We need a wall-mounted pre-rinse faucet for pot sinks in commercial kitchens: a hot and cold mixer with two handles, a swinging spout for filling pots, and a squeeze sprayer on a hose. One cook fills while another rinses, so both outlets must run at once. Handles should go from off to full with a flick of a wet hand and stay where they're left. The sprayer needs a place to hang above the bowl and a way to keep running without a hand on it.

It goes on two 1/2-14 NPT male pipes, 203.2 mm apart, but fitters are often 5 mm out. Keep it under 350 mm over the mixing handles. The spout should reach 350 mm out from the wall and sweep 180 degrees, and the hose should be at least 2 m long. Supply is up to 8.6 bar, 4 to 82 °C. I want 10 L/min from the sprayer at 4 bar, and no more than 50 N to squeeze it at full pressure. People tug the hose and force the handles, so allow 100 N on either. The sprayer will end up lying in a full sink: dirty water mustn't get back into the supply even if one safeguard sticks, and hot mustn't cross into cold. One fitter holds it up while connecting it, so under 7 kg all in.

We'll make 3,000 a year and I'd like a works cost of about $150. We're a brass tapware shop with our own plating. Our pipe taps are all parallel, so any taper thread has to be cut on a lathe, and assembly is two people at a bench with hand tools.

## Design

**What will break it**

Pressure is the mild load. In a 24 mm valve chamber with a 3 mm wall, 8.6 bar gives a hoop stress of 0.86 × 12 / 3, about 3.4 MPa. Casting practice and threads will set the walls. The 100 N tug on the hose is worse, because whatever carries the hose stands on the mixer as a lever.

That settles where the sprayer hangs. The familiar answer is a tall column with an overhead spring. At 800 mm high, a 100 N tug puts 80 N·m into the pipe at its foot. A 3/8 pipe with a 10 mm bore has a section modulus of about 262 mm³ at the thread root, so that is 305 MPa, too much for ordinary brass without a fatter pipe and a wall brace. I keep the hose outlet low instead, 280 mm above the inlets, and hang the sprayer from its own hook on the wall. The hose end is then at most 272 mm from the lower riser's port, which gives 27 N·m and 104 MPa.

**Two outlets at once**

A diverter would make the cooks take turns, so the mixed water runs straight up to the hose and is always open to it. On the way it passes an add-on body, where a third valve opens the spout. The squeeze valve shuts the other branch.

All three valves are the same quarter-turn cartridge with bought ceramic discs. A rising-stem washer valve needs several turns, which isn't a flick. A cross pin in the stem meets the edges of the barrel's windows after 90 degrees. O-ring and disc friction holds the setting. The cold cartridge has its fixed disc turned over, so both mixing handles open toward the user. Each barrel stops at its own angle when tightened, so the handle sits on a 22-tooth spline and can be set within about 8 degrees.

With 350 mm allowed, a handle could be 73 mm long; I use 55.5 mm. Forced with 100 N it gives 5.6 N·m, against 25 N·m of tightening on the barrel. The stem sees about 70 MPa at the spline root, where the M4 screw hole thins it.

**The wall side**

The pipes may be 5 mm out. I cut each flange's NPT thread 3 mm off centre, so turning the two flanges takes centres from 197 to 209 mm and levels the mixer. A captive union nut then pulls each side up on a flat gasket. The tailpiece behind the gasket holds a light spring check, which stops hot crossing into cold when both handles are open and both outlets shut. A second check, a bought DN10 cartridge, sits in the hose adapter. Between a sunken sprayer and either supply there are then two independent checks in series.

**Standing the pipes on parallel taps**

The add-on body has to finish facing forward. Parallel threads at both ends would need locknuts. I turn R3/8 taper ends on the risers and screw them into tapped G3/8 ports, where they wedge at about 30 N·m with sealant, at the angle I want. A sideways tug on the hose twists them with 100 N × 122 mm, 12 N·m.

The spout turns on an 18 mm spigot with two O-rings, in a socket 32.5 mm in front of the riser. A split acetal ring under the nut keeps it from lifting. The same nut, with the same depth, clamps the thicker flange of the elbow's tail: 2.5 mm of ring runs free in a 2.9 mm gap, while 3.4 mm of flange is gripped.

**Squeezing against 8.6 bar**

The washer closes with the water, so it can't be blown open, but the hand must overcome the pressure. On a 10.2 mm seat that is 70 N, plus 20 N of spring. The button is 29 mm from the lever's pivot and the middle of the hand 96 mm, a ratio of 3.3, so 90 N becomes 27 N before friction. A 15 mm seat would need 152 + 20 N, or 52 N at the hand, and fail before friction is counted. The lever slides on the button and pushes it sideways, so the bonnet's nose guides the button close to that load. A loose wire ring slides up over the lever's tail into a shallow notch and keeps the sprayer running.

The face has twelve 1.2 mm jets, 13.6 mm² in all. At 4 bar and a discharge coefficient of 0.6 that passes 13.8 L/min, which leaves something for losses in the check, hose and valve.

**Making it for the money**

Three bodies with crossing passages, the bridge, add-on body and spray body, are gravity die cast in brass and machined. At 3,000 a year that beats brazing up tubes and towers by hand. They need one parting plane, draft and about 3 mm of wall. The flanges are hot forged. Stems, barrels, nuts and adapters are turned from brass bar. Spout, elbow and neck are bent tube, which also keeps mass down.

The cost aim decides the handles: 9,000 a year, outside the water path, so die-cast zinc rather than brass. It also makes me repeat parts: one cartridge three times, one riser twice, one swivel nut twice. Grip, lever and spray face are moulded in polypropylene, glass-filled nylon and acetal. The rubber is EPDM for hot water. The hook is a chromed zinc base and a bent steel arm with a welded fork, the steel powder coated. I buy the hose, discs, aerator insert, backflow cartridge, O-rings, pins, clips and screws.

**Order at the bench**

1. Build the cartridges. Pass the tailpieces through their nuts into the bridge, then add checks, gaskets and flanges.
2. Fit the two mixing cartridges with their handles, then lower riser, add-on body, the third cartridge and handle, upper riser and coupling.
3. Fit the brazed spout, then the elbow with its adapter and backflow check.
4. Build the squeeze valve as one unit and screw it into the spray body, whose neck is already brazed and plated. Add grip, head, ring and lever.
5. Crimp and connect the hose, then leak-test. The hook goes on the wall on site.

**Check against the brief**

- Inlets: met, 203.2 mm with 6 mm of adjustment either way.
- Width over the mixing handles: met, 314 mm.
- Spout: met, 401 mm out from the wall and about 210 degrees of sweep. On the hose side it pushes the hanging hose aside.
- Hose: met, about 2.2 m with its ends.
- Both outlets at once, quarter-turn handles that stay put, and a hook: met by the layout.
- Hands-free running: the ring does it, but on the hook the face points up at the wall. The fork must aim it at the bowl.
- 8.6 bar: met in the castings, 3.4 MPa against about 120 at yield, with O-rings squeezed 20%; the acetal face is still to be worked out. Every unit is leak-tested.
- 4 to 82 °C: to be tested hot at full pressure, the acetal spray face above all.
- 10 L/min at 4 bar: to be tested. I estimate about 12.
- 50 N squeeze: to be tested. I estimate about 40 N with friction.
- 100 N on a handle: met for the stem in turning, 70 MPa of shear against about 115, but not yet worked out for the stop pin's contact; pressed down on the handle's end, to be tested. 100 N on the hose: one pull gives 104 MPa in the risers and about 94 at the elbow's thread, against some 200 at yield, but fatigue must be worked out; hose crimps, the elbow's union and the wall unions are to be pull-tested.
- Backflow and crossover: met, with two checks in series from the sprayer and one at each inlet against crossover. None is vented, so where local code wants a vented device the fitter adds one.
- Under 7 kg: met, 5.5 kg.
- $150: not costed; it must be priced before release. Shared parts, zinc handles and few castings serve it.
- Hand tools: missed. The hose crimps need a press, so the hose must come ready crimped.

Weak spots still to close:

- The brasses specified, CW617N and CC754S, contain too much lead for drinking water. Units for sale must be ordered in C69300 and C87850.
- The spray flow suits pot washing, but is above the US limit for dish pre-rinse valves. Whether that binds here is a question for the buyer, still unanswered.
- The lever ratio passes 4 only over the last 36 mm of the lever, so a hand held high works harder, by my estimate over 50 N within 77 mm of the pivot. The pivot must move nearer the button.
- The hold-open ring can slip past the grip's bead onto the hose. The 26 mm bead must outgrow the ring's 39 mm bore.

design.py (build123d, millimetres) builds the pieces and their assembly, and ends with product, the parts list, where each made piece names the folder of its shop programs. Its other words: bodies: what moves as one, the first standing still; joins: how the copies of a body hold; joints: a tree, each at 0 in the pose drawn; flexible: thin and springy; stops: copies that meet at the end of a range; followers: pushed along until they touch; springs: their two ends; order: each copy with the way it comes from, and how far; show: about six seconds of the product at work; stands: false if it is held, hung or bolted down; mounted: what a wall, door or bench holds; yearly: how many are made in a year; spec: the ratings, loads, sizes and flows of such a product; aside: pushed off its place meanwhile. Part 1 of 2:

FILE: design.py
"""Wall-mount pre-rinse faucet: two-handle mixer, add-on swing spout, hose, squeeze sprayer and wall hook."""
from collections import namedtuple
from functools import cache
from math import asin, copysign, cos, pi, radians, sin, sqrt, tan

from build123d import *


Thread = namedtuple("Thread", "name d pitch core taper", defaults=[0])  # a taper thread's d and core hold at its gauge plane
SUPPLY = Thread("1/2-14 NPT", 21.22, 1.814, 18.32, 1 / 16)  # ASME B1.20.1, for the wall's supply nipples
RISER, GAUGE_L = Thread("R3/8", 16.66, 1.337, 14.95, 1 / 16), 6.4  # ISO 7-1 taper: wedges in its port, at about 30 N m
PIPE = Thread("G3/8", 16.66, 1.337, 15.25)
HOSE = Thread("7/8-20 UNEF", 22.2, 1.27, 21)  # pre-rinse hose ends
M3 = Thread("M3", 3, 0.5, 2.5)
M4 = Thread("M4", 4, 0.7, 3.3)
M5 = Thread("M5", 5, 0.8, 4.2)
M15, M18, M20, M22, M24 = (Thread(f"M{d}X1", d, 1, d - 1) for d in (15, 18, 20, 22, 24))
M30 = Thread("M30X1.5", 30, 1.5, 28.5)  # inlet unions
M36 = Thread("M36X2", 36, 2, 34)  # spray face
CORD, GLAND, GROOVE = 1.5, 1.2, 2  # O-rings: cord, room across it (20% squeeze), groove width
WASHER_T, WASHER_SET = 2, 1.7  # flat rubber washers, free and squeezed
PLAY = 0.06  # off every shaft that runs
DRAFT = 2

# Mixer: origin between the inlets, on the riser's axis
INLET_Z, WALL_Y, CENTRES = 79, 63.5, 203.2
BRIDGE_D, BRIDGE_BORE, BLEND_R, BULB_Z = 22, 14, 15, -19
TOWER_D, TOWER_BULB, TOWER_TOP = 30, 37, 36
OUTLET_D, OUTLET_BULB, OUTLET_TOP = 27, 35, 37
LEG_D, LEG_END, PORT_D = 26, 24, 11
# Inlet union, along its axis from the tower
UNION_AF, UNION_Z, UNION_LIP = 35, (24.5, 42.5), 28
TAIL_Z, TAIL_D, TAIL_COLLAR, TAIL_BORE, TAIL_FLOOR, TAIL_KEY = (16.5, 33), 24, 27, 15.6, 19.5, 8
FLANGE_D, FLANGE_AF, FLANGE_HEX, FLANGE_FACE = 51, 35, (45, 56), TAIL_Z[1] + WASHER_SET
WATER_D, SUPPLY_L = 9, 14
ECCENTRIC = 3  # of the supply thread in its flange: turning both takes pipes 197 to 209 apart, and levels the mixer
GASKET_D, GASKET_GROOVE = 29.8, (TAIL_Z[1] - 0.3, TAIL_Z[1] + WASHER_T + 0.35)
POPPET_D, CHECK_LIFT = 12.5, 2.5
CHECK_SPRING = dict(wire=0.8, outer=10.4, active_coils=3.5, free_length=9.7, fitted_length=8.5)
# Quarter-turn cartridge, along its axis from the body's face
SEAT, FIXED_Z, TURNING_Z, HEAD_Z, CHAMBER_TOP = -26, -23, -20, -15, -10
SKIRT_D, DISC_BORE, NECK_W, KEY_W = 19.5, 16, 2.5, 3
BARREL_AF, HEX_TOP, BARREL_TOP, CAP_D, CAP_TOP = 30, 11, 17, 28, 20
SEAL_BEAD, SEAL_GROOVE = 16.6, (SEAT + 1.2, FIXED_Z - 0.3)
STEM_D, STEM_TOP, TONGUE_W, TONGUE_L = 10, 39, 3, 1.7
TEETH, MODULE, SPLINE_L = 22, 0.4, 5  # spline: a handle is set within 8 degrees, wherever its barrel tightens
SPLINE_D, SPLINE_ROOT = MODULE * (TEETH + 2), MODULE * (TEETH - 2.5)
STEM_RINGS, CLIP_D, PIN_D, PIN_TIGHT, PIN_Z, QUARTER = (-4, 2), 8, 2.5, 0.02, -12.8, 90
WINDOW_Z = (TURNING_Z, CHAMBER_TOP - 1)
WINDOW_X = DISC_BORE / 2 * cos(radians(QUARTER / 2) + asin(PIN_D / DISC_BORE))  # the window's edges stop the pin
HANDLE_Z, HANDLE_H, HANDLE_L, HANDLE_T, HUB_D, RECESS_D, RECESS_H = 29, 16, 55.5, 6, (16, 21), 14, 3.5
INDEX_FLOOR, INDEX_GAP = 1, 0.25
# Risers and add-on valve, from the valve's height on the riser's axis
RISER_L, RISER_BORE, PIPE_BORE = 62, 10, 12.6
PIPE_IN, PIPE_TAP, PIPE_FLOOR = 10, 12.2, 14.3  # depth of the riser, of the thread and of the hole
ADDON_Z, ADDON_W, ADDON_FACE = (-22, 20), 25, -56
VALVE_Z = OUTLET_TOP + RISER_L - 2 * PIPE_IN - ADDON_Z[0]
SOCKET_Y, SOCKET_D, SOCKET_Z, SWIVEL_THREAD = -32.5, 27, (14, 25), 8
SOCKET_TOP = SOCKET_Z[1] + SWIVEL_THREAD
NUT_D, NUT_AF, NUT_H, NUT_STEP, NUT_FLOOR = 28, 26, 19, 10.7, 10.9
SPOUT_D, SPOUT_WALL, SPOUT_R, SPOUT_RISE, SPOUT_SWING = 18, 2, 27, 7.5, 18
SPOUT_LEGS = (36, 302, 43)  # from corner to corner; 305 mm reach
SPIGOT_RINGS, SPIGOT_BORE, SNAP_D, SNAP_T, TENON_L = (-6, 0), 10, 22, 2.5, 11  # from the nut's lower face
AERATOR_D, AERATOR_H, AERATOR_IN, AERATOR_OUT = 23, 20, 7, 14.5
COUPLING_D, COUPLING_H, COUPLING_AF = 26, 19, 23
UNION_GAP, PILOT_D, PILOT_L, PILOT_RING = 0.5, 15, 8.5, 2.5  # the elbow tail's pilot in the coupling
COUPLING_Z = VALVE_Z + ADDON_Z[1] + RISER_L - 2 * PIPE_IN
TUBE_D, TUBE_WALL, TUBE_IN, TUBE_R = 15, 2, 8, 30  # elbow, grip tube and neck
ELBOW_Z, ELBOW_REACH, COLLAR_H = 280, 59, 24
ELBOW_START = COUPLING_Z + COUPLING_H + UNION_GAP + COLLAR_H - TUBE_IN
ADAPTER_D, ADAPTER_AF, ADAPTER_HEX, SLEEVE_AF, SLEEVE_L = 20, 22, (14, 31), 18, 11
BACKFLOW_D, BACKFLOW_L, BACKFLOW_RING, BACKFLOW_PLAY = 15, 17.5, 3, 0.2  # seat of a DN10 check valve cartridge in the hose adapter
# Hose ends, along the hose from the face that it is screwed on
HOSE_D, HOSE_BORE, HOSE_PITCH, HOSE_THREAD = 18, 10, 3.6, 8
BACKFLOW_Z = ADAPTER_HEX[1] + HOSE_THREAD - BACKFLOW_L - BACKFLOW_PLAY
HOSE_NUT_D, HOSE_NUT_Z, HOSE_NUT_AF, HOSE_NUT_FLATS = 26, (-7, 24), 24, 9
HOSE_START, BARBS, INSERT_BORE, LOCK_D, LOCK_L = 7, (0.5, 4.5, 8.5), 7.5, 12, 2
FERRULE_Z, FERRULE_COLLAR, CRIMP_D, CRIMP_BORE, CRIMP_END = (WASHER_SET + 2, 21.5), 20.8, 19.2, 17.2, 18
HOSE_DOWN = [(151, 0, 273), (181, 0, 250), (200, 2, 220), (211, 6, 163), (203, 10, 107), (194, 14, 37), (205, 14, -19), (241, 8, -57)]
HOSE_UP = [(362, -28, -53), (415, -44, -11), (442, -52, 57), (447, -52, 152), (441, -36, 293), (428, -12, 410), (402, 14, 512), (365, 36, 586), (323, 45, 625)]
HOSE_LOOP = [(226, 47, 628), (195, 47, 590), (184, 47, 518), (182, 47, 425), (163, 47, 364), (144, 47, 282), (156, 47, 225), (205, 47, 184), (268, 48, 188), (308, 49, 232), (312, 50, 282), (292, 49, 334)]
HOSE_LOW = (299, -8, HOSE_D / 2 - INLET_Z)
# Sprayer: z up the grip from the valve's axis, the lever toward -y
BODY_W, BODY_Z, BODY_FACE, BOSS_D, BOSS_END = 23, (-14, 37), -21, 22, -30
WAY_D, WAY_Y = 6, 3.8
NECK_Y, NECK_CORNER, NECK_ANGLE, NECK_R, HEAD_L = -13, 87, 55, 25, 42
GRIP_Z, GRIP_D, GRIP_COLLAR, BEAD_D = (-145, -15), (21.5, 23.3), 30.5, 26
NIPPLE_D, NIPPLE_H, NIPPLE_AF = 23, 11, 21
LEVER_W, LEVER_WALL, PIVOT, PIVOT_D, EAR_FLOOR, LEVER_SWING = 14.4, 2.5, (-33, 29), 4, -26, 9
LEVER_PAD, LEVER_BACK, LEVER_EDGE, LEVER_TAIL, RIDGE = -51, -27.7, -12.5, -123, (-63, 24)
LEVER_SQUEEZE = -0.6  # past where the ring holds it, which frees the ring from its notch
RING_WIRE, RING_BORE, RING_AT, RING_SLIDE = 5, 39, (-8.1, -67), 71.2
# Squeeze valve, along its axis from the body's face, drawn held open
BONNET_AF, BONNET_HEX, NOSE_D, NOSE_TOP = 22, 11, 19, 19
LAND_D, LAND_Z, CROSS_Z, CROSS_D, THROAT_D, THROAT_TOP, VALVE_FLOOR = 15, (-22, -16), -12.5, 5, 8.5, -9, -30
SEAT_D, SEAT_H, LAND_RING = 10.2, 1.2, -18.5
PLUNGER_D, PLUNGER_NECK, PLUNGER_RING, PLUNGER_TAP, STROKE, SPRING_Z = 7, 5, -4, 9, 2.8, 3
BUTTON_D, BUTTON_PLAY, BUTTON_AF, BUTTON_FLATS = 12, 0.1, 10, 8
HOLDER_D, HOLDER_LIP, SEAT_WASHER_D = 13.2, 10.8, 11.6
SPRAY_SPRING = dict(wire=1.1, outer=10.5, active_coils=4, free_length=19, fitted_length=11)
BUTTON_Z = (SPRING_Z + SPRAY_SPRING["fitted_length"], BODY_FACE - LEVER_PAD)
WASHER_Z = LAND_Z[0] - STROKE + WASHER_T - WASHER_SET  # the seat washer's sealing face
HOLDER_Z = (VALVE_FLOOR + 1, WASHER_Z + 0.5)
# Spray head, along its axis from the dome's centre
DOME_R, CUP_END, CUP_COLLAR, CUP_RIM, NECK_END = 23, -26, 21, 3, -12
BUMPER_D, BUMPER_Z, BUMPER_T, FACE_D, FACE_T = 67, (-3, 14), 3, 50, 4
FACE_Z, FACE_END, FACE_BORE = CUP_RIM + 2.5, -8, 29
JETS, JET_D, JET_R = 12, 1.2, 11.5  # 12 L/min (3.2 gpm) at 4.1 bar: a utility sprayer, not a low-flow dish rinser
# Wall hook: z out of the wall
HOOK_AT, PLATE, PLATE_T, HOOK_HOLES, HOOK_BOSS, HOOK_BOSS_H, HOOK_FLOOR, SET_SCREW_Z = (270, 618), 57, 6.5, 40, 22, 21, 3, 16
ARM_D, HOOK_BORE, ARM_R, ARM_LEGS, ARM_ANGLE = 12, 12.2, 24, (32.5, 45), 50
SET_SCREW_L, DIMPLE_D, DIMPLE_DEPTH = 8, 5.2, 2.6  # the set screw stands in a hole in the arm
FORK_D, FORK_R, PRONG, FORK_TIP = 10, 22.5, 28, 2.5
TWIST, LEAN = 8, 13  # how the sprayer hangs


# ---- Features of round pieces. Profiles are (diameter, z), about the z axis.

def revolved(*points, mode=Mode.ADD):
    with BuildSketch(Plane.XZ) as section:
        Polygon(*[(d / 2, z) for d, z in dict.fromkeys(points)], align=None)
    add(revolve(section.sketch, Axis.Z, mode=Mode.PRIVATE), mode=mode)


def rod(d, z0, z1, c0=0, c1=0, mode=Mode.ADD):
    """From z0 to z1, with chamfers c0 and c1."""
    way = copysign(1, z1 - z0)
    revolved((0, z0), (d - 2 * c0, z0), (d, z0 + way * abs(c0)), (d, z1 - way * c1), (d - 2 * c1, z1), (0, z1), mode=mode)


def bore(d, mouth, floor, lead=0):
    rod(d, mouth, floor, -lead, mode=Mode.SUBTRACT)


def drilled(d, mouth, depth, point=140):
    """A blind hole with a drill's point."""
    revolved((0, mouth), (d, mouth), (d, depth), (0, depth + copysign(d / 2 / tan(radians(point / 2)), depth - mouth)), mode=Mode.SUBTRACT)


def groove(d, z0, z1):
    revolved((d, z0), (d + 20, z0), (d + 20, z1), (d, z1), mode=Mode.SUBTRACT)


def male(thread, shoulder, end):
    """An outside thread, with its lead-in and a relief at the shoulder."""
    relief = shoulder + copysign(round(3 * thread.pitch + 0.4) / 2, end - shoulder)
    rod(thread.d - 1.4 * thread.pitch, shoulder, relief)
    rod(thread.d, relief, end, 0, 0.7 * thread.pitch)


def female(thread, mouth, end, floor):
    """An inside thread from mouth to end; its core hole goes on to floor."""
    bore(thread.core, mouth, floor)
    bore(thread.d, mouth, end, 0.3)


def seated(thread, mouth, floor):
    """An inside thread with an undercut, so that what is screwed in is tightened against the floor."""
    bore(thread.d, mouth, floor, 0.3)
    bore(thread.d + 0.2, floor + copysign(1.5 * thread.pitch, mouth - floor), floor)


def hexagon(af, z0, z1):
    """Hexagon bar with its corners chamfered at 30 degrees."""
    with BuildPart() as bar:
        with BuildSketch(Plane.XY.offset(z0)):
            RegularPolygon(af / 2, 6, major_radius=False)
        extrude(amount=z1 - z0)
        drop = (0.2 * af + 0.2) / 2 * tan(radians(30))
        revolved((0, z0), (af - 0.2, z0), (1.2 * af, z0 + drop), (1.2 * af, z1 - drop), (af - 0.2, z1), (0, z1), mode=Mode.INTERSECT)
    add(bar.part)


def flats(af, z0, z1, count=2):
    with PolarLocations(af / 2, count), Locations((0, 0, z0)):
        Box(10, 30, z1 - z0, align=(Align.MIN, Align.CENTER, Align.MIN), mode=Mode.SUBTRACT)


def ring(outer, inner, z0, z1):
    with BuildPart() as piece:
        revolved((inner, z0), (outer, z0), (outer, z1), (inner, z1))
    return piece.part


def bent(d, wall, corners, radius):
    """Tube, or rod if it has no wall, bent in the XZ plane; it starts along +z."""
    with BuildPart() as piece:
        with BuildLine(Plane.XZ):
            FilletPolyline(*corners, radius=radius)
        with BuildSketch(Plane.XY.offset(corners[0][1])):
            Circle(d / 2)
            if wall:
                Circle(d / 2 - wall, mode=Mode.SUBTRACT)
        sweep()
    return piece.part


def step(point, length, angle):
    """The point that lies length further on, at angle from +z toward +x."""
    return point[0] + length * sin(radians(angle)), point[1] + length * cos(radians(angle))


def valve_pocket():
    """What a body has for a cartridge: O-ring seat, thread, chamber and seat."""
    female(M24, 0, CHAMBER_TOP - 1, SEAT)
    bore(M22.d + 2 * GLAND, 0, -NECK_W, 0.4)


# ---- Mixer

TOWERS = [Pos(side * CENTRES / 2, 0, 0) for side in (-1, 1)]
LEGS = [tower * Rot(-90, 0, 0) for tower in TOWERS]


def bulb(top_d, bulb_d, top):
    with BuildPart() as piece:
        with BuildSketch(Plane.YZ):
            with BuildLine():
                Spline((0, BULB_Z), (0.36 * bulb_d, 0.7 * BULB_Z), (bulb_d / 2, 1), (top_d / 2 + 1.2, 22), (top_d / 2, top), tangents=[(1, 0), (-0.05, 1)])
                Polyline((top_d / 2, top), (0, top), (0, BULB_Z))
            make_face()
        revolve(axis=Axis.Z)
    return piece.part


@cache
def bridge_skin():
    with BuildPart() as piece:
        Cylinder(BRIDGE_D / 2, CENTRES, rotation=(0, 90, 0))
        add(bulb(OUTLET_D, OUTLET_BULB, OUTLET_TOP))
        with Locations(TOWERS):
            add(bulb(TOWER_D, TOWER_BULB, TOWER_TOP))
        fillet(piece.edges().filter_by(GeomType.BSPLINE).filter_by(lambda e: e.bounding_box().size.Z < BRIDGE_D + 1), BLEND_R)
        with Locations(LEGS):
            revolved((0, 0), (LEG_D + 2 * LEG_END * tan(radians(DRAFT)), 0), (LEG_D, LEG_END), (0, LEG_END))
        fillet(piece.edges(Select.NEW).filter_by(GeomType.BSPLINE), 5)
    return piece.part


@cache
def bridge_waterway():
    """The cored way from both valve chambers down into the bridge and up to the outlet"""
    with BuildPart() as piece:
        with BuildSketch(Plane.YZ):
            Circle(BRIDGE_BORE / 2)
        extrude(amount=CENTRES / 2 - 19, both=True)
        with BuildSketch(Plane((CENTRES / 2 - 5, 0, 21.5), x_dir=(0, 1, 0), z_dir=(-1, 0, -1))):
            SlotOverall(11, 7)
        mirror(extrude(amount=29), Plane.YZ)
        rod(PIPE_BORE, 0, OUTLET_TOP)
    return piece.part


def make_bridge_body():
    with BuildPart() as piece:
        add(bridge_skin())
        add(bridge_waterway(), mode=Mode.SUBTRACT)
        female(PIPE, OUTLET_TOP, OUTLET_TOP - PIPE_TAP, OUTLET_TOP - PIPE_FLOOR)
        with Locations(TOWERS), Locations((0, 0, TOWER_TOP)):
            valve_pocket()
            drilled(PORT_D, SEAT, -TOWER_TOP - 3)
        with Locations(LEGS):
            female(M20, LEG_END, TAIL_Z[0] - 1.5, TAIL_Z[0] - 3)
            drilled(PORT_D - 1, LEG_END, 0)
    return piece.part


def flange_forging(stock=0):
    with BuildPart() as piece:
        with BuildSketch(Plane.XZ):
            with BuildLine():
                dome = ThreePointArc((FLANGE_AF / 2 - 1, FLANGE_HEX[1]), (22.5, FLANGE_HEX[1] + 1.8), (FLANGE_D / 2, WALL_Y - 2))
                Polyline(dome @ 1, (FLANGE_D / 2 - 0.2, WALL_Y + stock), (0, WALL_Y + stock), (0, FLANGE_HEX[1]), dome @ 0)
            make_face()
        revolve(axis=Axis.Z)
        with BuildPart() as nut:
            with BuildSketch(Plane.XY.offset(FLANGE_HEX[1] + 2)):
                fillet(RegularPolygon(FLANGE_AF / 2 + 0.3, 6, major_radius=False).vertices(), 2)
            extrude(amount=FLANGE_HEX[0] - FLANGE_HEX[1] - 2, taper=3)
            fillet(nut.edges().group_by(Axis.Z)[0], 1)
    return piece.part


def make_inlet_flange():
    with BuildPart() as piece:
        add(flange_forging())
        male(M30, FLANGE_HEX[0], FLANGE_FACE)
        with Locations((0, -ECCENTRIC, WALL_Y)):
            bore(SUPPLY.d - SUPPLY_L * SUPPLY.taper, 0, -SUPPLY_L, 0.7)  # cut on its 1:16 taper, but drawn plain at the size of its inner end
            bore(SUPPLY.core, 0, -SUPPLY_L - 3)
        bore(WATER_D, WALL_Y, FLANGE_FACE)
    return piece.part


def make_union_nut():
    with BuildPart() as piece:
        hexagon(UNION_AF, *UNION_Z)
        female(M30, UNION_Z[1], GASKET_GROOVE[1], UNION_LIP)
        bore(GASKET_D + 0.6, *GASKET_GROOVE)
        bore(TAIL_D + 0.5, *UNION_Z)
    return piece.part


def make_tailpiece():
    """Carries the union nut and holds the check valve; a hexagon key drives it"""
    with BuildPart() as piece:
        rod(TAIL_COLLAR, UNION_LIP, TAIL_Z[1], 0, 0.3)
        rod(TAIL_D, LEG_END, UNION_LIP)
        male(M20, LEG_END, TAIL_Z[0])
        bore(TAIL_BORE, TAIL_Z[1], TAIL_FLOOR, 0.3)
        bore(TAIL_KEY, *TAIL_Z)
        with BuildSketch(Plane.XY.offset(TAIL_Z[0])):
            RegularPolygon(TAIL_KEY / 2 + 0.05, 6, major_radius=False)
        extrude(amount=TAIL_FLOOR - TAIL_Z[0], mode=Mode.SUBTRACT)
    return piece.part


def make_inlet_gasket():
    """Snaps in behind the nut's thread, and keeps the check valve in while the union is open"""
    return ring(GASKET_D, WATER_D, 0, WASHER_T)


def make_check_poppet():
    """A disc on four fins, which guide it, seat the spring and end its lift; z = 0 is its sealing face"""
    room = TAIL_Z[1] - TAIL_FLOOR
    with BuildPart() as piece:
        with BuildSketch(Plane.XY.offset(-2)):
            with PolarLocations(0, 2, angular_range=180):
                Rectangle(TAIL_BORE - 0.5, 1.6)
        extrude(amount=2 + CHECK_LIFT - room, taper=0.7)
        spring_seat = CHECK_SPRING["fitted_length"] - room
        revolved((0, spring_seat), (CHECK_SPRING["outer"] + 0.6, spring_seat), (CHECK_SPRING["outer"] + 0.8, -room), (0, -room), mode=Mode.SUBTRACT)
        rod(POPPET_D, -2, 0, 0, 0.3)
    return piece.part


def make_check_spring():
    return ring(CHECK_SPRING["outer"], CHECK_SPRING["outer"] - 2 * CHECK_SPRING["wire"], 0, CHECK_SPRING["fitted_length"])


# ---- Cartridge and handle

def make_cartridge_barrel():
    """Tightened to 25 N m, so that a handle forced against its stop can't undo it."""
    with BuildPart() as piece:
        hexagon(BARREL_AF, 0, HEX_TOP)
        male(M22, HEX_TOP, BARREL_TOP)
        rod(M22.d, -NECK_W, 0)
        rod(M24.d, -NECK_W, CHAMBER_TOP, 0, 0.7)
        rod(SKIRT_D, CHAMBER_TOP, SEAT + 0.5, 0, 0.3)
        bore(DISC_BORE, SEAT + 0.5, CHAMBER_TOP, 0.3)
        bore(SEAL_BEAD + 0.2, *SEAL_GROOVE)
        bore(STEM_D, CHAMBER_TOP, BARREL_TOP, 0.6)  # lead-in for the stem's O-rings
        bore(STEM_D, BARREL_TOP, HEX_TOP, 0.2)
        flats(2 * WINDOW_X, *WINDOW_Z)  # outlet windows
        with Locations((0, 0, SEAT)):
            Box(KEY_W, M24.d, 2 * (TURNING_Z + 0.2 - SEAT), mode=Mode.SUBTRACT)  # slots for the fixed disc's keys
    return piece.part


def make_bonnet_cap():
    with BuildPart() as piece:
        rod(CAP_D, HEX_TOP, CAP_TOP, 0.3)
        fillet(piece.edges().sort_by(Axis.Z)[-1], 3)
        female(M22, HEX_TOP, BARREL_TOP + 0.2, BARREL_TOP + 1.7)
        bore(STEM_D + 0.4, HEX_TOP, CAP_TOP)
    return piece.part


def spline(play=0):
    """The stem's teeth, or with play the handle's socket for them."""
    flank = [(d / 2 + 1.5 * play, half + play / 2) for d, half in ((SPLINE_ROOT, 0.4), (MODULE * TEETH, 0.31), (SPLINE_D, 0.1))]
    tooth = [(r, -half) for r, half in flank] + flank[::-1]
    Polygon(*[Vector(p).rotate(Axis.Z, 360 * k / TEETH) for k in range(TEETH) for p in tooth], align=None)


def make_valve_stem():
    with BuildPart() as piece:
        rod(STEM_D - PLAY, HEAD_Z, HANDLE_Z, 0, 0.5)
        rod(SPLINE_ROOT - 0.2, HANDLE_Z, STEM_TOP)  # room for the hob
        with BuildSketch(Plane.XY.offset(STEM_TOP)):
            spline()
        extrude(amount=-SPLINE_L)
        rod(DISC_BORE - 1, HEAD_Z - TONGUE_L, CHAMBER_TOP - 0.5, 0.3)
        for z in STEM_RINGS:
            groove(STEM_D - 2 * GLAND, z - GROOVE / 2, z + GROOVE / 2)
        groove(CLIP_D, BARREL_TOP + 0.2, BARREL_TOP + 1.3)  # DIN 6799 clip
        drilled(M4.core, STEM_TOP, STEM_TOP - 11)
        bore(M4.d, STEM_TOP, STEM_TOP - 9)
        flats(TONGUE_W, HEAD_Z - TONGUE_L, HEAD_Z)
        with Locations((0, 0, PIN_Z)):
            Cylinder((PIN_D - PIN_TIGHT) / 2, DISC_BORE, rotation=(0, 90, 0), mode=Mode.SUBTRACT)
    return piece.part


def quadrants(land, angle):
    """Two opposite quarters, land apart from the other two."""
    with PolarLocations(land * sqrt(2), 2, angle):
        Rectangle(DISC_BORE, DISC_BORE, rotation=-45, align=Align.MIN)

def make_fixed_disc():
    with BuildPart() as piece:
        with BuildSketch():
            Circle(DISC_BORE / 2 - 0.1)
            with BuildSketch(mode=Mode.SUBTRACT):
                quadrants(0.7, 45)
                Circle(6, mode=Mode.INTERSECT)
            with GridLocations(0, DISC_BORE, 1, 2):
                Rectangle(KEY_W - 0.1, 3)
        extrude(amount=(TURNING_Z - FIXED_Z) / 2, both=True)
    return piece.part


def make_turning_disc():
    with BuildPart() as piece:
        rod(DISC_BORE - 0.3, TURNING_Z, HEAD_Z)
        with BuildSketch(Plane.XY.offset(TURNING_Z)):
            quadrants(0.7, 0)
        extrude(amount=2.8, mode=Mode.SUBTRACT)
        with Locations((0, 0, HEAD_Z)):
            Box(TONGUE_W + 0.1, DISC_BORE, 2 * TONGUE_L + 0.2, mode=Mode.SUBTRACT)
    return piece.part


def make_seat_seal():
    """Its bead snaps into the barrel and keeps the discs in. Drawn free: it is squeezed 0.6 on the seat"""
    bead = [(d, SEAL_GROOVE[0] + z) for d, z in ((DISC_BORE, 1.2), (SEAL_BEAD, 0.7), (SEAL_BEAD, 0.2), (DISC_BORE, 0))]
    with BuildPart() as piece:
        revolved((12, FIXED_Z), (DISC_BORE, FIXED_Z), *bead, (DISC_BORE, SEAT + 0.6), (DISC_BORE - 1.2, SEAT - 0.6), (12.8, SEAT - 0.6), (12, SEAT + 0.6))
    return piece.part


def make_handle():
    top, floor = HANDLE_H, STEM_TOP - HANDLE_Z
    with BuildPart() as piece:
        with BuildSketch(Plane.XZ):
            with BuildLine():
                belly = Spline((0, 3), (20, 4.5), (33, -0.5), (45, -4.5), tangents=[(1, 0), (1, 0)])
                Polyline(belly @ 1, (HANDLE_L - 4, -4.5), (HANDLE_L, top), (-20, top), (-17, 4.5), belly @ 0)
            make_face()
        extrude(amount=HANDLE_T, both=True)
        with BuildSketch(Plane.YZ):
            Polygon((-HANDLE_T / 2, top), (0.6 - HANDLE_T / 2, -5), (HANDLE_T / 2 - 0.6, -5), (HANDLE_T / 2, top), align=None)
        extrude(amount=HANDLE_L, both=True, mode=Mode.INTERSECT)
        fillet(piece.edges().filter_by(lambda e: abs(e.center().Y) > 1 or e.center().Z > top - 1 or e.center().X > HANDLE_L - 5 or e.center().X < -16), 1)
        with BuildPart() as hub:
            revolved((0, 0), (HUB_D[0], 0), (HUB_D[1], top), (0, top))
            fillet(hub.edges().filter_by(GeomType.CIRCLE), 1)
        for z, play in ((floor, 0.04), (floor - SPLINE_L, 0.12)):
            with BuildSketch(Plane.XY.offset(z)):
                spline(play)
        loft(ruled=True, mode=Mode.SUBTRACT)
        revolved((0, 0), (STEM_D + 0.5, 0), (STEM_D + 0.2, floor - SPLINE_L), (0, floor - SPLINE_L), mode=Mode.SUBTRACT)
        revolved((0, top), (RECESS_D + 0.2, top), (RECESS_D, top - RECESS_H), (0, top - RECESS_H), mode=Mode.SUBTRACT)
        bore(4.5, top, 0)
    return piece.part


def make_index_ring():
    """The handle screw bears on its floor"""
    brim, top = RECESS_H + INDEX_GAP, RECESS_H + 1.5
    with BuildPart() as piece:
        revolved((4.5, 0), (RECESS_D - 0.4, 0), (RECESS_D - 0.2, brim), (RECESS_D + 2, brim), (RECESS_D + 2, top - 0.5), (11, top), (9, top), (8.8, INDEX_FLOOR), (4.5, INDEX_FLOOR))
        fillet(piece.edges().filter_by(GeomType.CIRCLE).filter_by(lambda e: e.is_interior), 0.25)
    return piece.part


# ---- Risers, add-on valve and spout

ADDON_VALVE = Plane((0, ADDON_FACE, 0), x_dir=(0, 0, 1), z_dir=(0, -1, 0)).location


def make_riser():
    with BuildPart() as piece:
        revolved((0, 0), (RISER.d - 2, 0), (RISER.d - 0.25, 0.9), (RISER.d, GAUGE_L), (RISER.d, RISER_L / 2), (0, RISER_L / 2))
        mirror(about=Plane.XY.offset(RISER_L / 2))
        bore(RISER_BORE, 0, RISER_L)
    return piece.part


@cache
def addon_skin():
    with BuildPart() as piece:
        with BuildSketch(Plane.YZ):
            Polygon((ADDON_W / 2, -17), (ADDON_W / 2, ADDON_Z[1] - 0.5), (SOCKET_Y, ADDON_Z[1] - 0.5), (SOCKET_Y, -14), (-16, -14), (-9, -17), align=None)
        extrude(amount=ADDON_W / 2, taper=DRAFT)
        fillet(piece.edges().group_by(Axis.X)[-1].sort_by(Axis.Y)[-1], 10)
        mirror(about=Plane.YZ)
        rod(ADDON_W - 1.5, *ADDON_Z)
        with BuildPart() as nose:
            with Locations(ADDON_VALVE):
                revolved((0, 0), (TOWER_D, 0), (TOWER_D, -39), (ADDON_W - 3, -49), (0, -49))
            with Locations((0, SOCKET_Y, 0)):
                rod(SOCKET_D, 0, SOCKET_Z[1])
            fillet(nose.edges(Select.NEW).filter_by(GeomType.BSPLINE), 1.5)
    return piece.part


def make_addon_body():
    with BuildPart() as piece:
        add(addon_skin())
        bore(PIPE_BORE, *ADDON_Z)
        for face, way in zip(ADDON_Z, (1, -1)):
            female(PIPE, face, face + way * PIPE_TAP, face + way * PIPE_FLOOR)
        with Locations((0, SOCKET_Y, 0)):
            male(M24, SOCKET_Z[1], SOCKET_TOP)
            bore(SPOUT_D, SOCKET_TOP, SOCKET_Z[0], 0.6)
            with Locations((0, -3, 0)):
                drilled(PORT_D - 1, SOCKET_Z[0], 7)
        with Locations(ADDON_VALVE):
            valve_pocket()
            drilled(PORT_D - 1, SEAT, ADDON_FACE + 1)
    return piece.part


def make_swivel_nut():
    """At the spout it seats on the socket and leaves the snap ring free; at the elbow it clamps the tail."""
    with BuildPart() as piece:
        rod(SOCKET_D, 0, NUT_STEP, 0.3)
        rod(NUT_D, NUT_STEP, NUT_H, 0, 0.6)
        female(M24, 0, NUT_FLOOR - 1.5, NUT_FLOOR)
        bore(SPOUT_D + 0.2, 0, NUT_H)
        flats(NUT_AF, NUT_STEP + 1, NUT_H, 6)
    return piece.part


def make_spigot():
    """The spout's pivot, brazed into the tube"""
    with BuildPart() as piece:
        rod(SPOUT_D - PLAY, SOCKET_Z[0] - SOCKET_Z[1] + 1, NUT_H, 0.5)
        rod(SPOUT_D - 2 * SPOUT_WALL - 0.1, NUT_H, NUT_H + TENON_L, 0, 0.4)
        for z in SPIGOT_RINGS:
            groove(SPOUT_D - 2 * GLAND, z - GROOVE / 2, z + GROOVE / 2)
        groove(SPOUT_D - 2 * GLAND, SWIVEL_THREAD, SWIVEL_THREAD + SNAP_T + 0.3)
        bore(SPIGOT_BORE, -20, NUT_H + TENON_L)
    return piece.part


def make_snap_ring():
    bore_d = SPOUT_D - 2 * GLAND + 0.2
    with BuildPart() as piece:
        with BuildSketch():
            Circle(SNAP_D / 2)
            Circle(bore_d / 2, mode=Mode.SUBTRACT)
            Rectangle(SNAP_D, bore_d - 1.8, align=(Align.MIN, Align.CENTER), mode=Mode.SUBTRACT)
        extrude(amount=SNAP_T)
    return piece.part


SPOUT_PATH = [(0, 0)]
for leg, angle in zip(SPOUT_LEGS, (0, 90 - SPOUT_RISE, 180 - SPOUT_RISE)):
    SPOUT_PATH.append(step(SPOUT_PATH[-1], leg, angle))


def make_spout():
    return bent(SPOUT_D, SPOUT_WALL, SPOUT_PATH, SPOUT_R)


def make_aerator_shell():
    """z = 0 is the spout's end."""
    end = AERATOR_H - AERATOR_IN
    with BuildPart() as piece:
        revolved((0, -AERATOR_IN), (SPOUT_D + 2, -AERATOR_IN), (AERATOR_D, 3 - AERATOR_IN), (AERATOR_D, end - 0.6), (AERATOR_D - 1.2, end), (0, end))
        female(M18, -AERATOR_IN, 1.5, end - 1.5)
        bore(AERATOR_OUT, 0, end)
    return piece.part


def make_aerator_insert():
    with BuildPart() as piece:
        rod(M18.core - 0.3, WASHER_SET, AERATOR_H - AERATOR_IN - 1.5)
        bore(8, 0, AERATOR_H)
    return piece.part


def make_coupling():
    top = COUPLING_H + SWIVEL_THREAD
    with BuildPart() as piece:
        revolved((0, 0), (COUPLING_D - 5, 0), (COUPLING_D, 4), (COUPLING_D, COUPLING_H - 0.4), (COUPLING_D - 0.8, COUPLING_H), (0, COUPLING_H))
        male(M24, COUPLING_H, top)
        female(PIPE, 0, PIPE_TAP, PIPE_FLOOR)
        bore(PILOT_D, top, top - PILOT_L - 1, 0.6)
        bore(PORT_D, 0, top)
        flats(COUPLING_AF, 0, COUPLING_H - 4)
    return piece.part


def make_elbow_tail():
    """The nut, at 30 N m, clamps its flange on the coupling; an O-ring on its pilot seals"""
    seat = SWIVEL_THREAD - UNION_GAP
    with BuildPart() as piece:
        rod(PILOT_D - PLAY, seat - PILOT_L, seat, 0.5)
        groove(PILOT_D - 2 * GLAND, PILOT_RING - GROOVE / 2, PILOT_RING + GROOVE / 2)
        rod(SNAP_D, seat, NUT_FLOOR)
        rod(SPOUT_D, NUT_FLOOR, COLLAR_H, 0, 0.3)
        seated(M15, COLLAR_H, COLLAR_H - TUBE_IN)  # the elbow is tightened to 25 N m
        bore(WATER_D, seat - PILOT_L, COLLAR_H)
    return piece.part


def make_elbow():
    rise = ELBOW_Z - ELBOW_START
    return bent(TUBE_D, TUBE_WALL, [(0, 0), (0, rise), (ELBOW_REACH + TUBE_IN, rise)], TUBE_R)


def make_hose_adapter():
    with BuildPart() as piece:
        rod(ADAPTER_D, 0, SLEEVE_L, 0.5)
        flats(SLEEVE_AF, 0, SLEEVE_L, 6)
        rod(SLEEVE_AF - 1, SLEEVE_L, ADAPTER_HEX[0])
        hexagon(ADAPTER_AF, *ADAPTER_HEX)
        male(HOSE, ADAPTER_HEX[1], ADAPTER_HEX[1] + HOSE_THREAD)
        seated(M15, 0, TUBE_IN)
        bore(WATER_D, 0, ADAPTER_HEX[1] + HOSE_THREAD)
        bore(BACKFLOW_D, ADAPTER_HEX[1] + HOSE_THREAD, BACKFLOW_Z, 0.6)
    return piece.part


def make_backflow_check():
    """Opens toward +z: the second check between a sunk sprayer and each supply."""
    with BuildPart() as piece:
        rod(BACKFLOW_D - BACKFLOW_PLAY, 0, BACKFLOW_L, 0.5)
        groove(BACKFLOW_D - 2 * GLAND, BACKFLOW_RING - GROOVE / 2, BACKFLOW_RING + GROOVE / 2)
        bore(HOSE_BORE, 0, BACKFLOW_L)
    return piece.part


# ---- Hose

def make_hose_washer():
    return ring(HOSE.core - 0.4, WATER_D, 0, WASHER_T)


def make_hose_nut():
    with BuildPart() as piece:
        rod(HOSE_NUT_D, *HOSE_NUT_Z, 0.4, 1)
        female(HOSE, HOSE_NUT_Z[0], 2, FERRULE_Z[1])
        bore(HOSE_D + 0.4, *HOSE_NUT_Z)
        flats(HOSE_NUT_AF, HOSE_NUT_Z[1] - HOSE_NUT_FLATS, HOSE_NUT_Z[1])
    return piece.part


def make_hose_insert():
    """A flange, a groove for the ferrule's lip, and three barbs inside the liner"""
    barbs = [(d, HOSE_START + z + dz) for z in BARBS for d, dz in ((HOSE_BORE, 0), (HOSE_BORE + 0.8, 0.4), (HOSE_BORE + 0.8, 0.7), (HOSE_BORE, 3))]
    with BuildPart() as piece:
        rod(HOSE.core - 0.4, WASHER_SET, FERRULE_Z[0])
        rod(LOCK_D + 1, FERRULE_Z[0], HOSE_START)
        with Locations((0, 0, FERRULE_Z[0])):
            groove(LOCK_D, 0, LOCK_L + 0.1)
        revolved((0, HOSE_START), (HOSE_BORE, HOSE_START), *barbs, (0, barbs[-1][1]))
        bore(INSERT_BORE, 0, FERRULE_Z[1])
    return piece.part


def make_ferrule(outer=CRIMP_D, inner=CRIMP_BORE, lip=LOCK_D):
    """As crimped on the hose and into the insert's groove. The nut bears on its rear collar, which isn't crimped"""
    front, rear = FERRULE_Z
    with BuildPart() as piece:
        revolved((lip, front), (outer, front), (outer, CRIMP_END), (FERRULE_COLLAR, CRIMP_END + 0.8), (FERRULE_COLLAR, rear), (HOSE_D + 0.1, rear),
                 (HOSE_D + 0.1, CRIMP_END + 0.8), (inner, CRIMP_END), (inner, front + LOCK_L), (lip, front + LOCK_L))
    return piece.part


def hose_path():
    """From the elbow down to the floor, up over the hook and in a loop to the sprayer."""
    (a0, a1), (b0, b1) = ([at(end, 0, 0, z) for z in (HOSE_START, HOSE_NUT_Z[1] + 2)] for end in HOSE_ENDS)
    down, rise, loop, (low, crest) = ([at(MIXER, *p) for p in points] for points in (HOSE_DOWN, HOSE_UP, HOSE_LOOP, (HOSE_LOW, HOSE_CREST)))
    with BuildLine() as path:
        Line(a0, a1)
        Spline(a1, *down, low, tangents=[way(HOSE_ENDS[0]), (1, -0.3, 0)], tangent_scalars=(1, 1))
        Spline(low, *rise, crest, tangents=[(1, -0.3, 0), (-1, 0, 0)], tangent_scalars=(1, 1))
        Spline(crest, *loop, b1, tangents=[(-1, 0, 0), way(HOSE_ENDS[1], z=-1)], tangent_scalars=(1, 1))
        Line(b1, b0)
    return path.wire()


def make_hose():
    """Strip-wound casing on a rubber liner; the winding is drawn as rings"""
    path = hose_path()
    plain, length = HOSE_NUT_Z[1] - HOSE_START, path.length
    count = round((length - 2 * plain) / HOSE_PITCH)
    ribs = [(plain + k * (length - 2 * plain) / (2 * count), HOSE_D - 0.9 * (k % 2)) for k in range(2 * count + 1)]
    inside = [(s, HOSE_BORE) for s in (length, *(length - plain - k * (length - 2 * plain) / 150 for k in range(151)), 0)]
    circles = []
    for s, d in [(0, HOSE_D), *ribs, (length, HOSE_D), *inside, (0, HOSE_D)]:
        along = path % (s / length)
        circles.append(Wire.make_circle(d / 2, Plane(path @ (s / length), x_dir=along.cross(Vector(0, 1, 0)), z_dir=along)))
    return Solid(Shell([Face.make_surface_from_curves(a.edge(), b.edge()) for a, b in zip(circles, circles[1:])]))


# ---- Sprayer

SPRAY_VALVE = Pos(0, BODY_FACE, 0) * Rot(90, 0, 0)
NECK = Pos(0, NECK_Y, 0) * Rot(0, 0, 90)
HEAD = Pos(0, *step((NECK_Y, NECK_CORNER), HEAD_L, NECK_ANGLE)) * Rot(-NECK_ANGLE, 0, 0)


def make_grip_nipple():
    with BuildPart() as piece:
        rod(NIPPLE_D, -NIPPLE_H, 0, 0, 0.3)
        male(HOSE, -NIPPLE_H, -NIPPLE_H - HOSE_THREAD)
        female(M15, 0, -TUBE_IN - 1.5, -TUBE_IN - 3)
        bore(WATER_D, 0, -NIPPLE_H - HOSE_THREAD)
        flats(NIPPLE_AF, 2 - NIPPLE_H, 0)
    return piece.part


def make_grip_tube():
    with BuildPart() as piece:
        rod(TUBE_D, GRIP_Z[0] - TUBE_IN, BOSS_END + TUBE_IN, 0.7, 0.7)
        bore(TUBE_D - 2 * TUBE_WALL, GRIP_Z[0] - TUBE_IN, 0)
    return piece.part


def grip_core():
    with BuildPart() as piece:
        revolved((0, GRIP_Z[0]), (TUBE_D + 0.3, GRIP_Z[0]), (TUBE_D + 4.4, BOSS_END), (BOSS_D + 1, BOSS_END), (BOSS_D + 1.4, GRIP_Z[1]), (0, GRIP_Z[1]))
    return piece.part


def make_grip():
    (low, top), collar = GRIP_Z, BOSS_END - 3
    with BuildPart() as piece:
        revolved((0, low), (GRIP_D[0], low), (GRIP_D[1], collar - 1.5), (GRIP_COLLAR, collar + 1.5), (GRIP_COLLAR, top - 0.5), (GRIP_COLLAR - 1, top), (0, top))
        with Locations((0, 0, low + 3)):
            Torus(BEAD_D / 2 - 2.8, 2.8)
        add(grip_core(), mode=Mode.SUBTRACT)
    return piece.part


@cache
def spray_skin():
    low, top, front = BODY_Z[0], BODY_Z[1] + 1.5, PIVOT[0] - 6
    with BuildPart() as piece:
        with BuildSketch(Plane.YZ) as side:
            Polygon((13, low), (13, 7), (NECK_Y + 11, top), (front, top), (front, PIVOT[1] - 7), (BODY_FACE + 1, 15), (-14, low), align=None)
            fillet(side.vertices().group_by(Axis.X)[0], 5)
            fillet(side.vertices().group_by(Axis.X)[-1].sort_by(Axis.Y)[-1], 20)
        extrude(amount=BODY_W / 2, taper=DRAFT)
        fillet(piece.edges().group_by(Axis.X)[-1].filter_by(lambda e: e.center().Y > 0), 7)
        mirror(about=Plane.YZ)
        with Locations(SPRAY_VALVE):
            rod(BODY_W + 1, 0, BODY_FACE + 6, 0, 2)
        rod(BOSS_D, BOSS_END, low + 3)
    return piece.part


def make_spray_body():
    with BuildPart() as piece:
        add(spray_skin())
        split(bisect_by=Plane.XY.offset(BODY_Z[1]), keep=Keep.BOTTOM)
        female(M15, BOSS_END, BOSS_END + TUBE_IN + 1.5, BOSS_END + TUBE_IN + 3)
        with Locations((0, WAY_Y, 0)):
            drilled(WAY_D, BOSS_END + TUBE_IN, -4)  # inlet, behind the seat
            with Locations((0, NECK_Y, 0)):
                drilled(WAY_D, BODY_Z[1] - TUBE_IN, 5)  # outlet, before the seat
        with Locations(NECK):
            bore(TUBE_D + 0.1, BODY_Z[1], BODY_Z[1] - TUBE_IN, 0.3)  # the neck is brazed in
            bore(TUBE_D - 1, BODY_Z[1], BODY_Z[1] - TUBE_IN - 3)
        with Locations(SPRAY_VALVE):
            female(M18, 0, -9, LAND_Z[1] + 1)
            bore(M18.d + 0.4, 0, -NECK_W, 0.4)
            bore(LAND_D, LAND_Z[1] + 1, VALVE_FLOOR, 0.4)
        with Locations((0, EAR_FLOOR, PIVOT[1])):
            Box(LEVER_W + 0.4, 20, 30, align=(Align.CENTER, Align.MAX, Align.CENTER), mode=Mode.SUBTRACT)
        with Locations((0, *PIVOT)):
            Cylinder(PIVOT_D / 2 + 0.05, 2 * BODY_W, rotation=(0, 90, 0), mode=Mode.SUBTRACT)
    return piece.part


def make_spray_bonnet():
    with BuildPart() as piece:
        hexagon(BONNET_AF, 0, BONNET_HEX)
        rod(NOSE_D, BONNET_HEX, NOSE_TOP, 0, 1)
        rod(M18.d + 0.4 - 2 * GLAND, 0, -NECK_W)
        rod(M18.d, -NECK_W, -8, 0, 0.7)
        rod(LAND_D - PLAY, -8, LAND_Z[0] + SEAT_H, 0, 0.4)
        rod(SEAT_D, LAND_Z[0] + SEAT_H, LAND_Z[0], 0, 0.2)  # raised seat
        groove(LAND_D - 2 * GLAND, LAND_RING - GROOVE / 2, LAND_RING + GROOVE / 2)
        groove(LAND_D - 2 * GLAND, CROSS_Z - 3, CROSS_Z + 3)
        bore(BUTTON_D, NOSE_TOP, SPRING_Z, 0.3)  # guides the button against the lever's side thrust; silicone grease
        bore(THROAT_D, LAND_Z[0], THROAT_TOP, 0.2)
        bore(PLUNGER_D, SPRING_Z, THROAT_TOP, 0.5)  # lead-in for the plunger's O-ring
        with Locations((0, 0, CROSS_Z)), PolarLocations(0, 2, 90, 180):
            Cylinder(CROSS_D / 2, LAND_D, rotation=(0, 90, 0), mode=Mode.SUBTRACT)
    return piece.part


def make_plunger():
    """Goes into the bonnet from outside; its collar grips the seat washer's bore, and flats on its button hold it for the screw"""
    end, (low, top) = WASHER_Z - WASHER_T, BUTTON_Z
    with BuildPart() as piece:
        rod(BUTTON_D - BUTTON_PLAY, low, top, 0.3)
        fillet(piece.edges().sort_by(Axis.Z)[-1], 3)
        flats(BUTTON_AF, top - BUTTON_FLATS, top)
        rod(PLUNGER_D - PLAY, CROSS_Z + 2, low)
        rod(PLUNGER_NECK, end, CROSS_Z + 2, 0.3)
        rod(PLUNGER_D - PLAY, end + WASHER_SET, WASHER_Z + 1)
        groove(PLUNGER_D - 2 * GLAND, PLUNGER_RING - GROOVE / 2, PLUNGER_RING + GROOVE / 2)
        drilled(M3.core, end, end + PLUNGER_TAP + 1.5)
        bore(M3.d, end, end + PLUNGER_TAP)
    return piece.part

def make_washer_holder():
    """A cup whose lip holds the seat washer's rim against the water; it meets the bonnet before the washer is crushed"""
    with BuildPart() as piece:
        rod(HOLDER_D, *HOLDER_Z, 0.5)
        bore(HOLDER_LIP, HOLDER_Z[1], WASHER_Z)
        bore(SEAT_WASHER_D, WASHER_Z, WASHER_Z - WASHER_T)
        bore(M3.d + 0.2, *HOLDER_Z, 1.8)
    return piece.part


def make_seat_washer():
    return ring(SEAT_WASHER_D, PLUNGER_NECK, 0, WASHER_T)


def make_spray_spring():
    return ring(SPRAY_SPRING["outer"], SPRAY_SPRING["outer"] - 2 * SPRAY_SPRING["wire"], 0, SPRAY_SPRING["fitted_length"])


LEVER_HEEL = EAR_FLOOR - (BODY_Z[1] - PIVOT[1]) * tan(radians(LEVER_SWING))  # meets the body when the lever is let go
LEVER_FRONT = [(LEVER_HEEL, BODY_Z[1] + 1), (LEVER_HEEL, 23), (LEVER_PAD, 17), (LEVER_PAD, -9), (LEVER_EDGE, -42), (LEVER_EDGE, LEVER_TAIL)]


def lever_body(wall):
    """The lever's outside, or with a wall the channel in it, which is open toward the grip."""
    with BuildPart() as piece:
        with BuildSketch(Plane.YZ) as side:
            with BuildLine():
                back = Polyline((0, BODY_Z[1] + 1.8), (-55, BODY_Z[1]), (RIDGE[0], 28), (RIDGE[0], -18), (LEVER_BACK, -46), (LEVER_BACK, LEVER_TAIL + 30))
                tail = TangentArc(back @ 1, (LEVER_EDGE - 2.5, LEVER_TAIL), tangent=(0, -1))
                Polyline(tail @ 1, (0, LEVER_TAIL - 3), back @ 0)
            make_face()
            fillet(side.vertices().filter_by(lambda v: v.X < -1 and abs(v.Y - LEVER_TAIL - 30) > 1), 6)
            if wall:
                offset(amount=-wall)
        extrude(amount=LEVER_W, both=True)
    return piece.part


def lever_moulding():
    with BuildPart() as piece:
        for wall, mode in ((0, Mode.ADD), (LEVER_WALL, Mode.SUBTRACT)):
            with BuildPart(mode=mode) as body:
                add(lever_body(wall))
                with BuildSketch(Plane.XY.offset(LEVER_TAIL - 10)):
                    Polygon(*[(side * (LEVER_W / 2 - wall + (y + 10) * tan(radians(0.6))), y) for side, y in ((1, 5), (-1, 5), (-1, -70), (1, -70))], align=None)
                extrude(amount=200, mode=Mode.INTERSECT)
                fillet(body.edges().filter_by(lambda e: abs(e.center().X) > 1 and e.center().Y < -4), 3 - wall)
                if wall:
                    with BuildSketch(Plane.XZ.offset(-EAR_FLOOR)), Locations((0, -8)):
                        Rectangle(1.6, 50, align=(Align.CENTER, Align.MIN))
                    extrude(amount=40, taper=-0.6, mode=Mode.SUBTRACT)  # a rib, which presses the button and bears on the pivot
        with BuildSketch(Plane.XZ.offset(-RIDGE[0] - 1)), Locations((0, RIDGE[1])):
            SlotOverall(LEVER_W - 2.4, 2.6)
        extrude(amount=1.8, taper=15)
        with Locations((0, *RING_AT)):
            Torus((RING_BORE + RING_WIRE) / 2, RING_WIRE / 2 + 0.05, mode=Mode.SUBTRACT)  # a notch 0.6 deep under the ring
        with BuildSketch(Plane.YZ):
            Polygon((LEVER_HEEL, 50), *LEVER_FRONT[1:], (LEVER_FRONT[-1][0], LEVER_TAIL - 10), (10, LEVER_TAIL - 10), (10, 50), align=None)
        extrude(amount=LEVER_W, both=True, mode=Mode.SUBTRACT)
    return piece.part


def make_lever():
    with BuildPart() as piece:
        add(lever_moulding())
        with Locations((0, *PIVOT)):
            Cylinder(PIVOT_D / 2 + 0.1, 2 * LEVER_W, rotation=(0, 90, 0), mode=Mode.SUBTRACT)
    return piece.part


def make_hold_ring():
    """Wire rolled until its ends butt; drawn without the joint"""
    with BuildPart() as piece:
        Torus((RING_BORE + RING_WIRE) / 2, RING_WIRE / 2)
    return piece.part


def make_neck():
    corner = (0, NECK_CORNER)
    return bent(TUBE_D, TUBE_WALL, [(0, BODY_Z[1] - TUBE_IN), corner, step(corner, HEAD_L + NECK_END, NECK_ANGLE)], NECK_R)


def make_cup():
    with BuildPart() as piece:
        Sphere(DOME_R, arc_size2=0, align=(Align.CENTER, Align.CENTER, Align.MAX))
        rod(2 * DOME_R, 0, CUP_RIM, 0, 0.3)
        rod(CUP_COLLAR, CUP_END + 2, 0, 0.6)
        rod(CUP_COLLAR - 3, CUP_END, 0, 0.4)
        seated(M36, CUP_RIM, FACE_END)
        revolved((0, FACE_END), (FACE_BORE - 1, FACE_END), (TUBE_D, NECK_END + 2), (0, NECK_END + 2), mode=Mode.SUBTRACT)
        seated(M15, CUP_END, NECK_END)
        bore(TUBE_D - 2 * TUBE_WALL, CUP_END, 0)
    return piece.part


def make_bumper():
    """Its inner flange is the gasket between cup and face"""
    (low, top), seat = BUMPER_Z, CUP_RIM + BUMPER_T
    with BuildPart() as piece:
        with BuildSketch(Plane.XZ) as section:
            Polygon((DOME_R + 0.1, low), (DOME_R + 4, low), (DOME_R + 4.3, low + 2), (BUMPER_D / 2 - 3, low + 2), (BUMPER_D / 2, top - 7), (BUMPER_D / 2, top), (FACE_D / 2 + 2, top), (FACE_D / 2 + 0.5, seat),
                    (M36.d / 2 + 0.2, seat), (M36.d / 2 + 0.2, CUP_RIM), (DOME_R + 0.1, CUP_RIM), align=None)
            fillet(section.vertices().filter_by(lambda v: v.X > FACE_D / 2 + 1 and v.Y > CUP_RIM), 2.5)
            fillet(section.vertices().filter_by(lambda v: v.X > FACE_D / 2 + 1 and v.Y < CUP_RIM), 0.9)
        revolve(axis=Axis.Z)
    return piece.part


def make_spray_face():
    with BuildPart() as piece:
        floor, rim = FACE_Z + FACE_T, BUMPER_Z[1] - 2
        revolved((0, FACE_Z), (FACE_D, FACE_Z), (FACE_D - 0.3, rim), (FACE_D - 4, rim), (FACE_D - 4.4, floor), (0, floor))
        male(M36, FACE_Z, FACE_END)
        revolved((0, FACE_END), (FACE_BORE + 0.4, FACE_END), (FACE_BORE, FACE_Z), (0, FACE_Z), mode=Mode.SUBTRACT)
        with BuildSketch(Plane.XY.offset(FACE_Z)):
            with PolarLocations(0, 2, angular_range=180):
                Rectangle(FACE_BORE + 2, 2)
        extrude(amount=FACE_END + 2 - FACE_Z, taper=0.7)  # crossed ribs carry the pressure to the thread
        with PolarLocations(JET_R, JETS, 180 / JETS):
            bore(JET_D, FACE_Z, floor)
        with BuildSketch(Plane.XY.offset(floor)):
            with PolarLocations(FACE_D / 2 - 4.5, 6):
                SlotOverall(7, 1.8)
        extrude(amount=rim - floor, taper=3)  # finger ribs to screw it in by
    return piece.part


# ---- Wall hook

def hook_casting():
    with BuildPart() as piece:
        with BuildSketch():
            RectangleRounded(PLATE, PLATE, 8)
        extrude(amount=PLATE_T, taper=5)
        fillet(piece.edges().group_by(Axis.Z)[-1], 3)
        revolved((0, PLATE_T), (HOOK_BOSS + 0.5, PLATE_T), (HOOK_BOSS - 0.5, HOOK_BOSS_H), (0, HOOK_BOSS_H))
        fillet(piece.edges(Select.LAST).filter_by(GeomType.CIRCLE).sort_by(Axis.Z)[0], 4)
        fillet(piece.edges().sort_by(Axis.Z)[-1], 1.5)
        with BuildSketch():  # hollow behind
            RectangleRounded(PLATE - 6, PLATE - 6, 5)
            with GridLocations(HOOK_HOLES + 10, 0, 2, 1):
                SlotCenterToCenter(10, 10.5, mode=Mode.SUBTRACT)
            Circle(HOOK_BORE / 2 + 2, mode=Mode.SUBTRACT)
        extrude(amount=PLATE_T - 2.5, taper=5, mode=Mode.SUBTRACT)
        with GridLocations(HOOK_HOLES, 0, 2, 1):
            revolved((0, 0), (5.5, 0), (5.7, PLATE_T - 2), (9.7, PLATE_T), (0, PLATE_T), mode=Mode.SUBTRACT)  # for No. 10 countersunk screws
        revolved((0, 0), (HOOK_BORE - 1.4, 0), (HOOK_BORE - 0.4, HOOK_BOSS_H), (0, HOOK_BOSS_H), mode=Mode.SUBTRACT)
    return piece.part


def make_hook_base():
    with BuildPart() as piece:
        add(hook_casting())
        bore(HOOK_BORE, 0, HOOK_BOSS_H)
        with Locations(Pos(0, 0, SET_SCREW_Z) * Rot(90, 0, 0)):
            bore(M5.d, 0, HOOK_BOSS)
    return piece.part


ARM_PATH = [(0, 0), (0, ARM_LEGS[0]), step((0, ARM_LEGS[0]), ARM_LEGS[1], ARM_ANGLE)]


def make_hook_arm():
    with BuildPart() as piece:
        add(bent(ARM_D, 0, ARM_PATH, ARM_R))
        with Locations(Pos(-ARM_D / 2, 0, SET_SCREW_Z - HOOK_FLOOR) * Rot(0, 90, 0)):
            drilled(DIMPLE_D, -1, DIMPLE_DEPTH, 118)
    return piece.part


def make_hook_fork():
    """A U about the origin, open toward +z."""
    with BuildPart() as piece:
        with BuildLine(Plane.XZ):
            Line((-FORK_R, PRONG), (-FORK_R, 0))
            CenterArc((0, 0), FORK_R, 180, 180)
            Line((FORK_R, 0), (FORK_R, PRONG))
        with BuildSketch(Plane((-FORK_R, 0, PRONG))):
            Circle(FORK_D / 2)
        sweep()
        chamfer(piece.edges().group_by(Axis.Z)[-1], FORK_TIP)
    return piece.part


# ---- Standard parts

def oring(bore_d):
    with BuildPart() as piece:
        Torus((bore_d + CORD) / 2, CORD / 2)
    return piece.part


def dowel(d, length):
    with BuildPart() as piece:
        rod(d, 0, length, d / 10, d / 10)
    return piece.part


def make_pivot_pin():
    """A sleeve nut: with its screw out, the lever comes off and frees the valve."""
    with BuildPart() as piece:
        with BuildSketch(Plane.XZ):
            with BuildLine():
                head = TangentArc((0, 2.4), (3.5, 0), tangent=(1, 0))
                Polyline(head @ 1, (PIVOT_D / 2, 0), (PIVOT_D / 2, -BODY_W), (0, -BODY_W), head @ 0)
            make_face()
        revolve(axis=Axis.Z)
        bore(M3.d, -BODY_W, 8 - BODY_W)
        with Locations((0, 0, 2.4)):
            Box(0.8, 8, 2, mode=Mode.SUBTRACT)
    return piece.part


def make_stem_clip():
    with BuildPart() as piece:
        with BuildSketch():
            Circle(CLIP_D)
            Circle(CLIP_D / 2, mode=Mode.SUBTRACT)
            Rectangle(CLIP_D + 1, 6.5, align=(Align.MIN, Align.CENTER), mode=Mode.SUBTRACT)
        extrude(amount=1)
    return piece.part
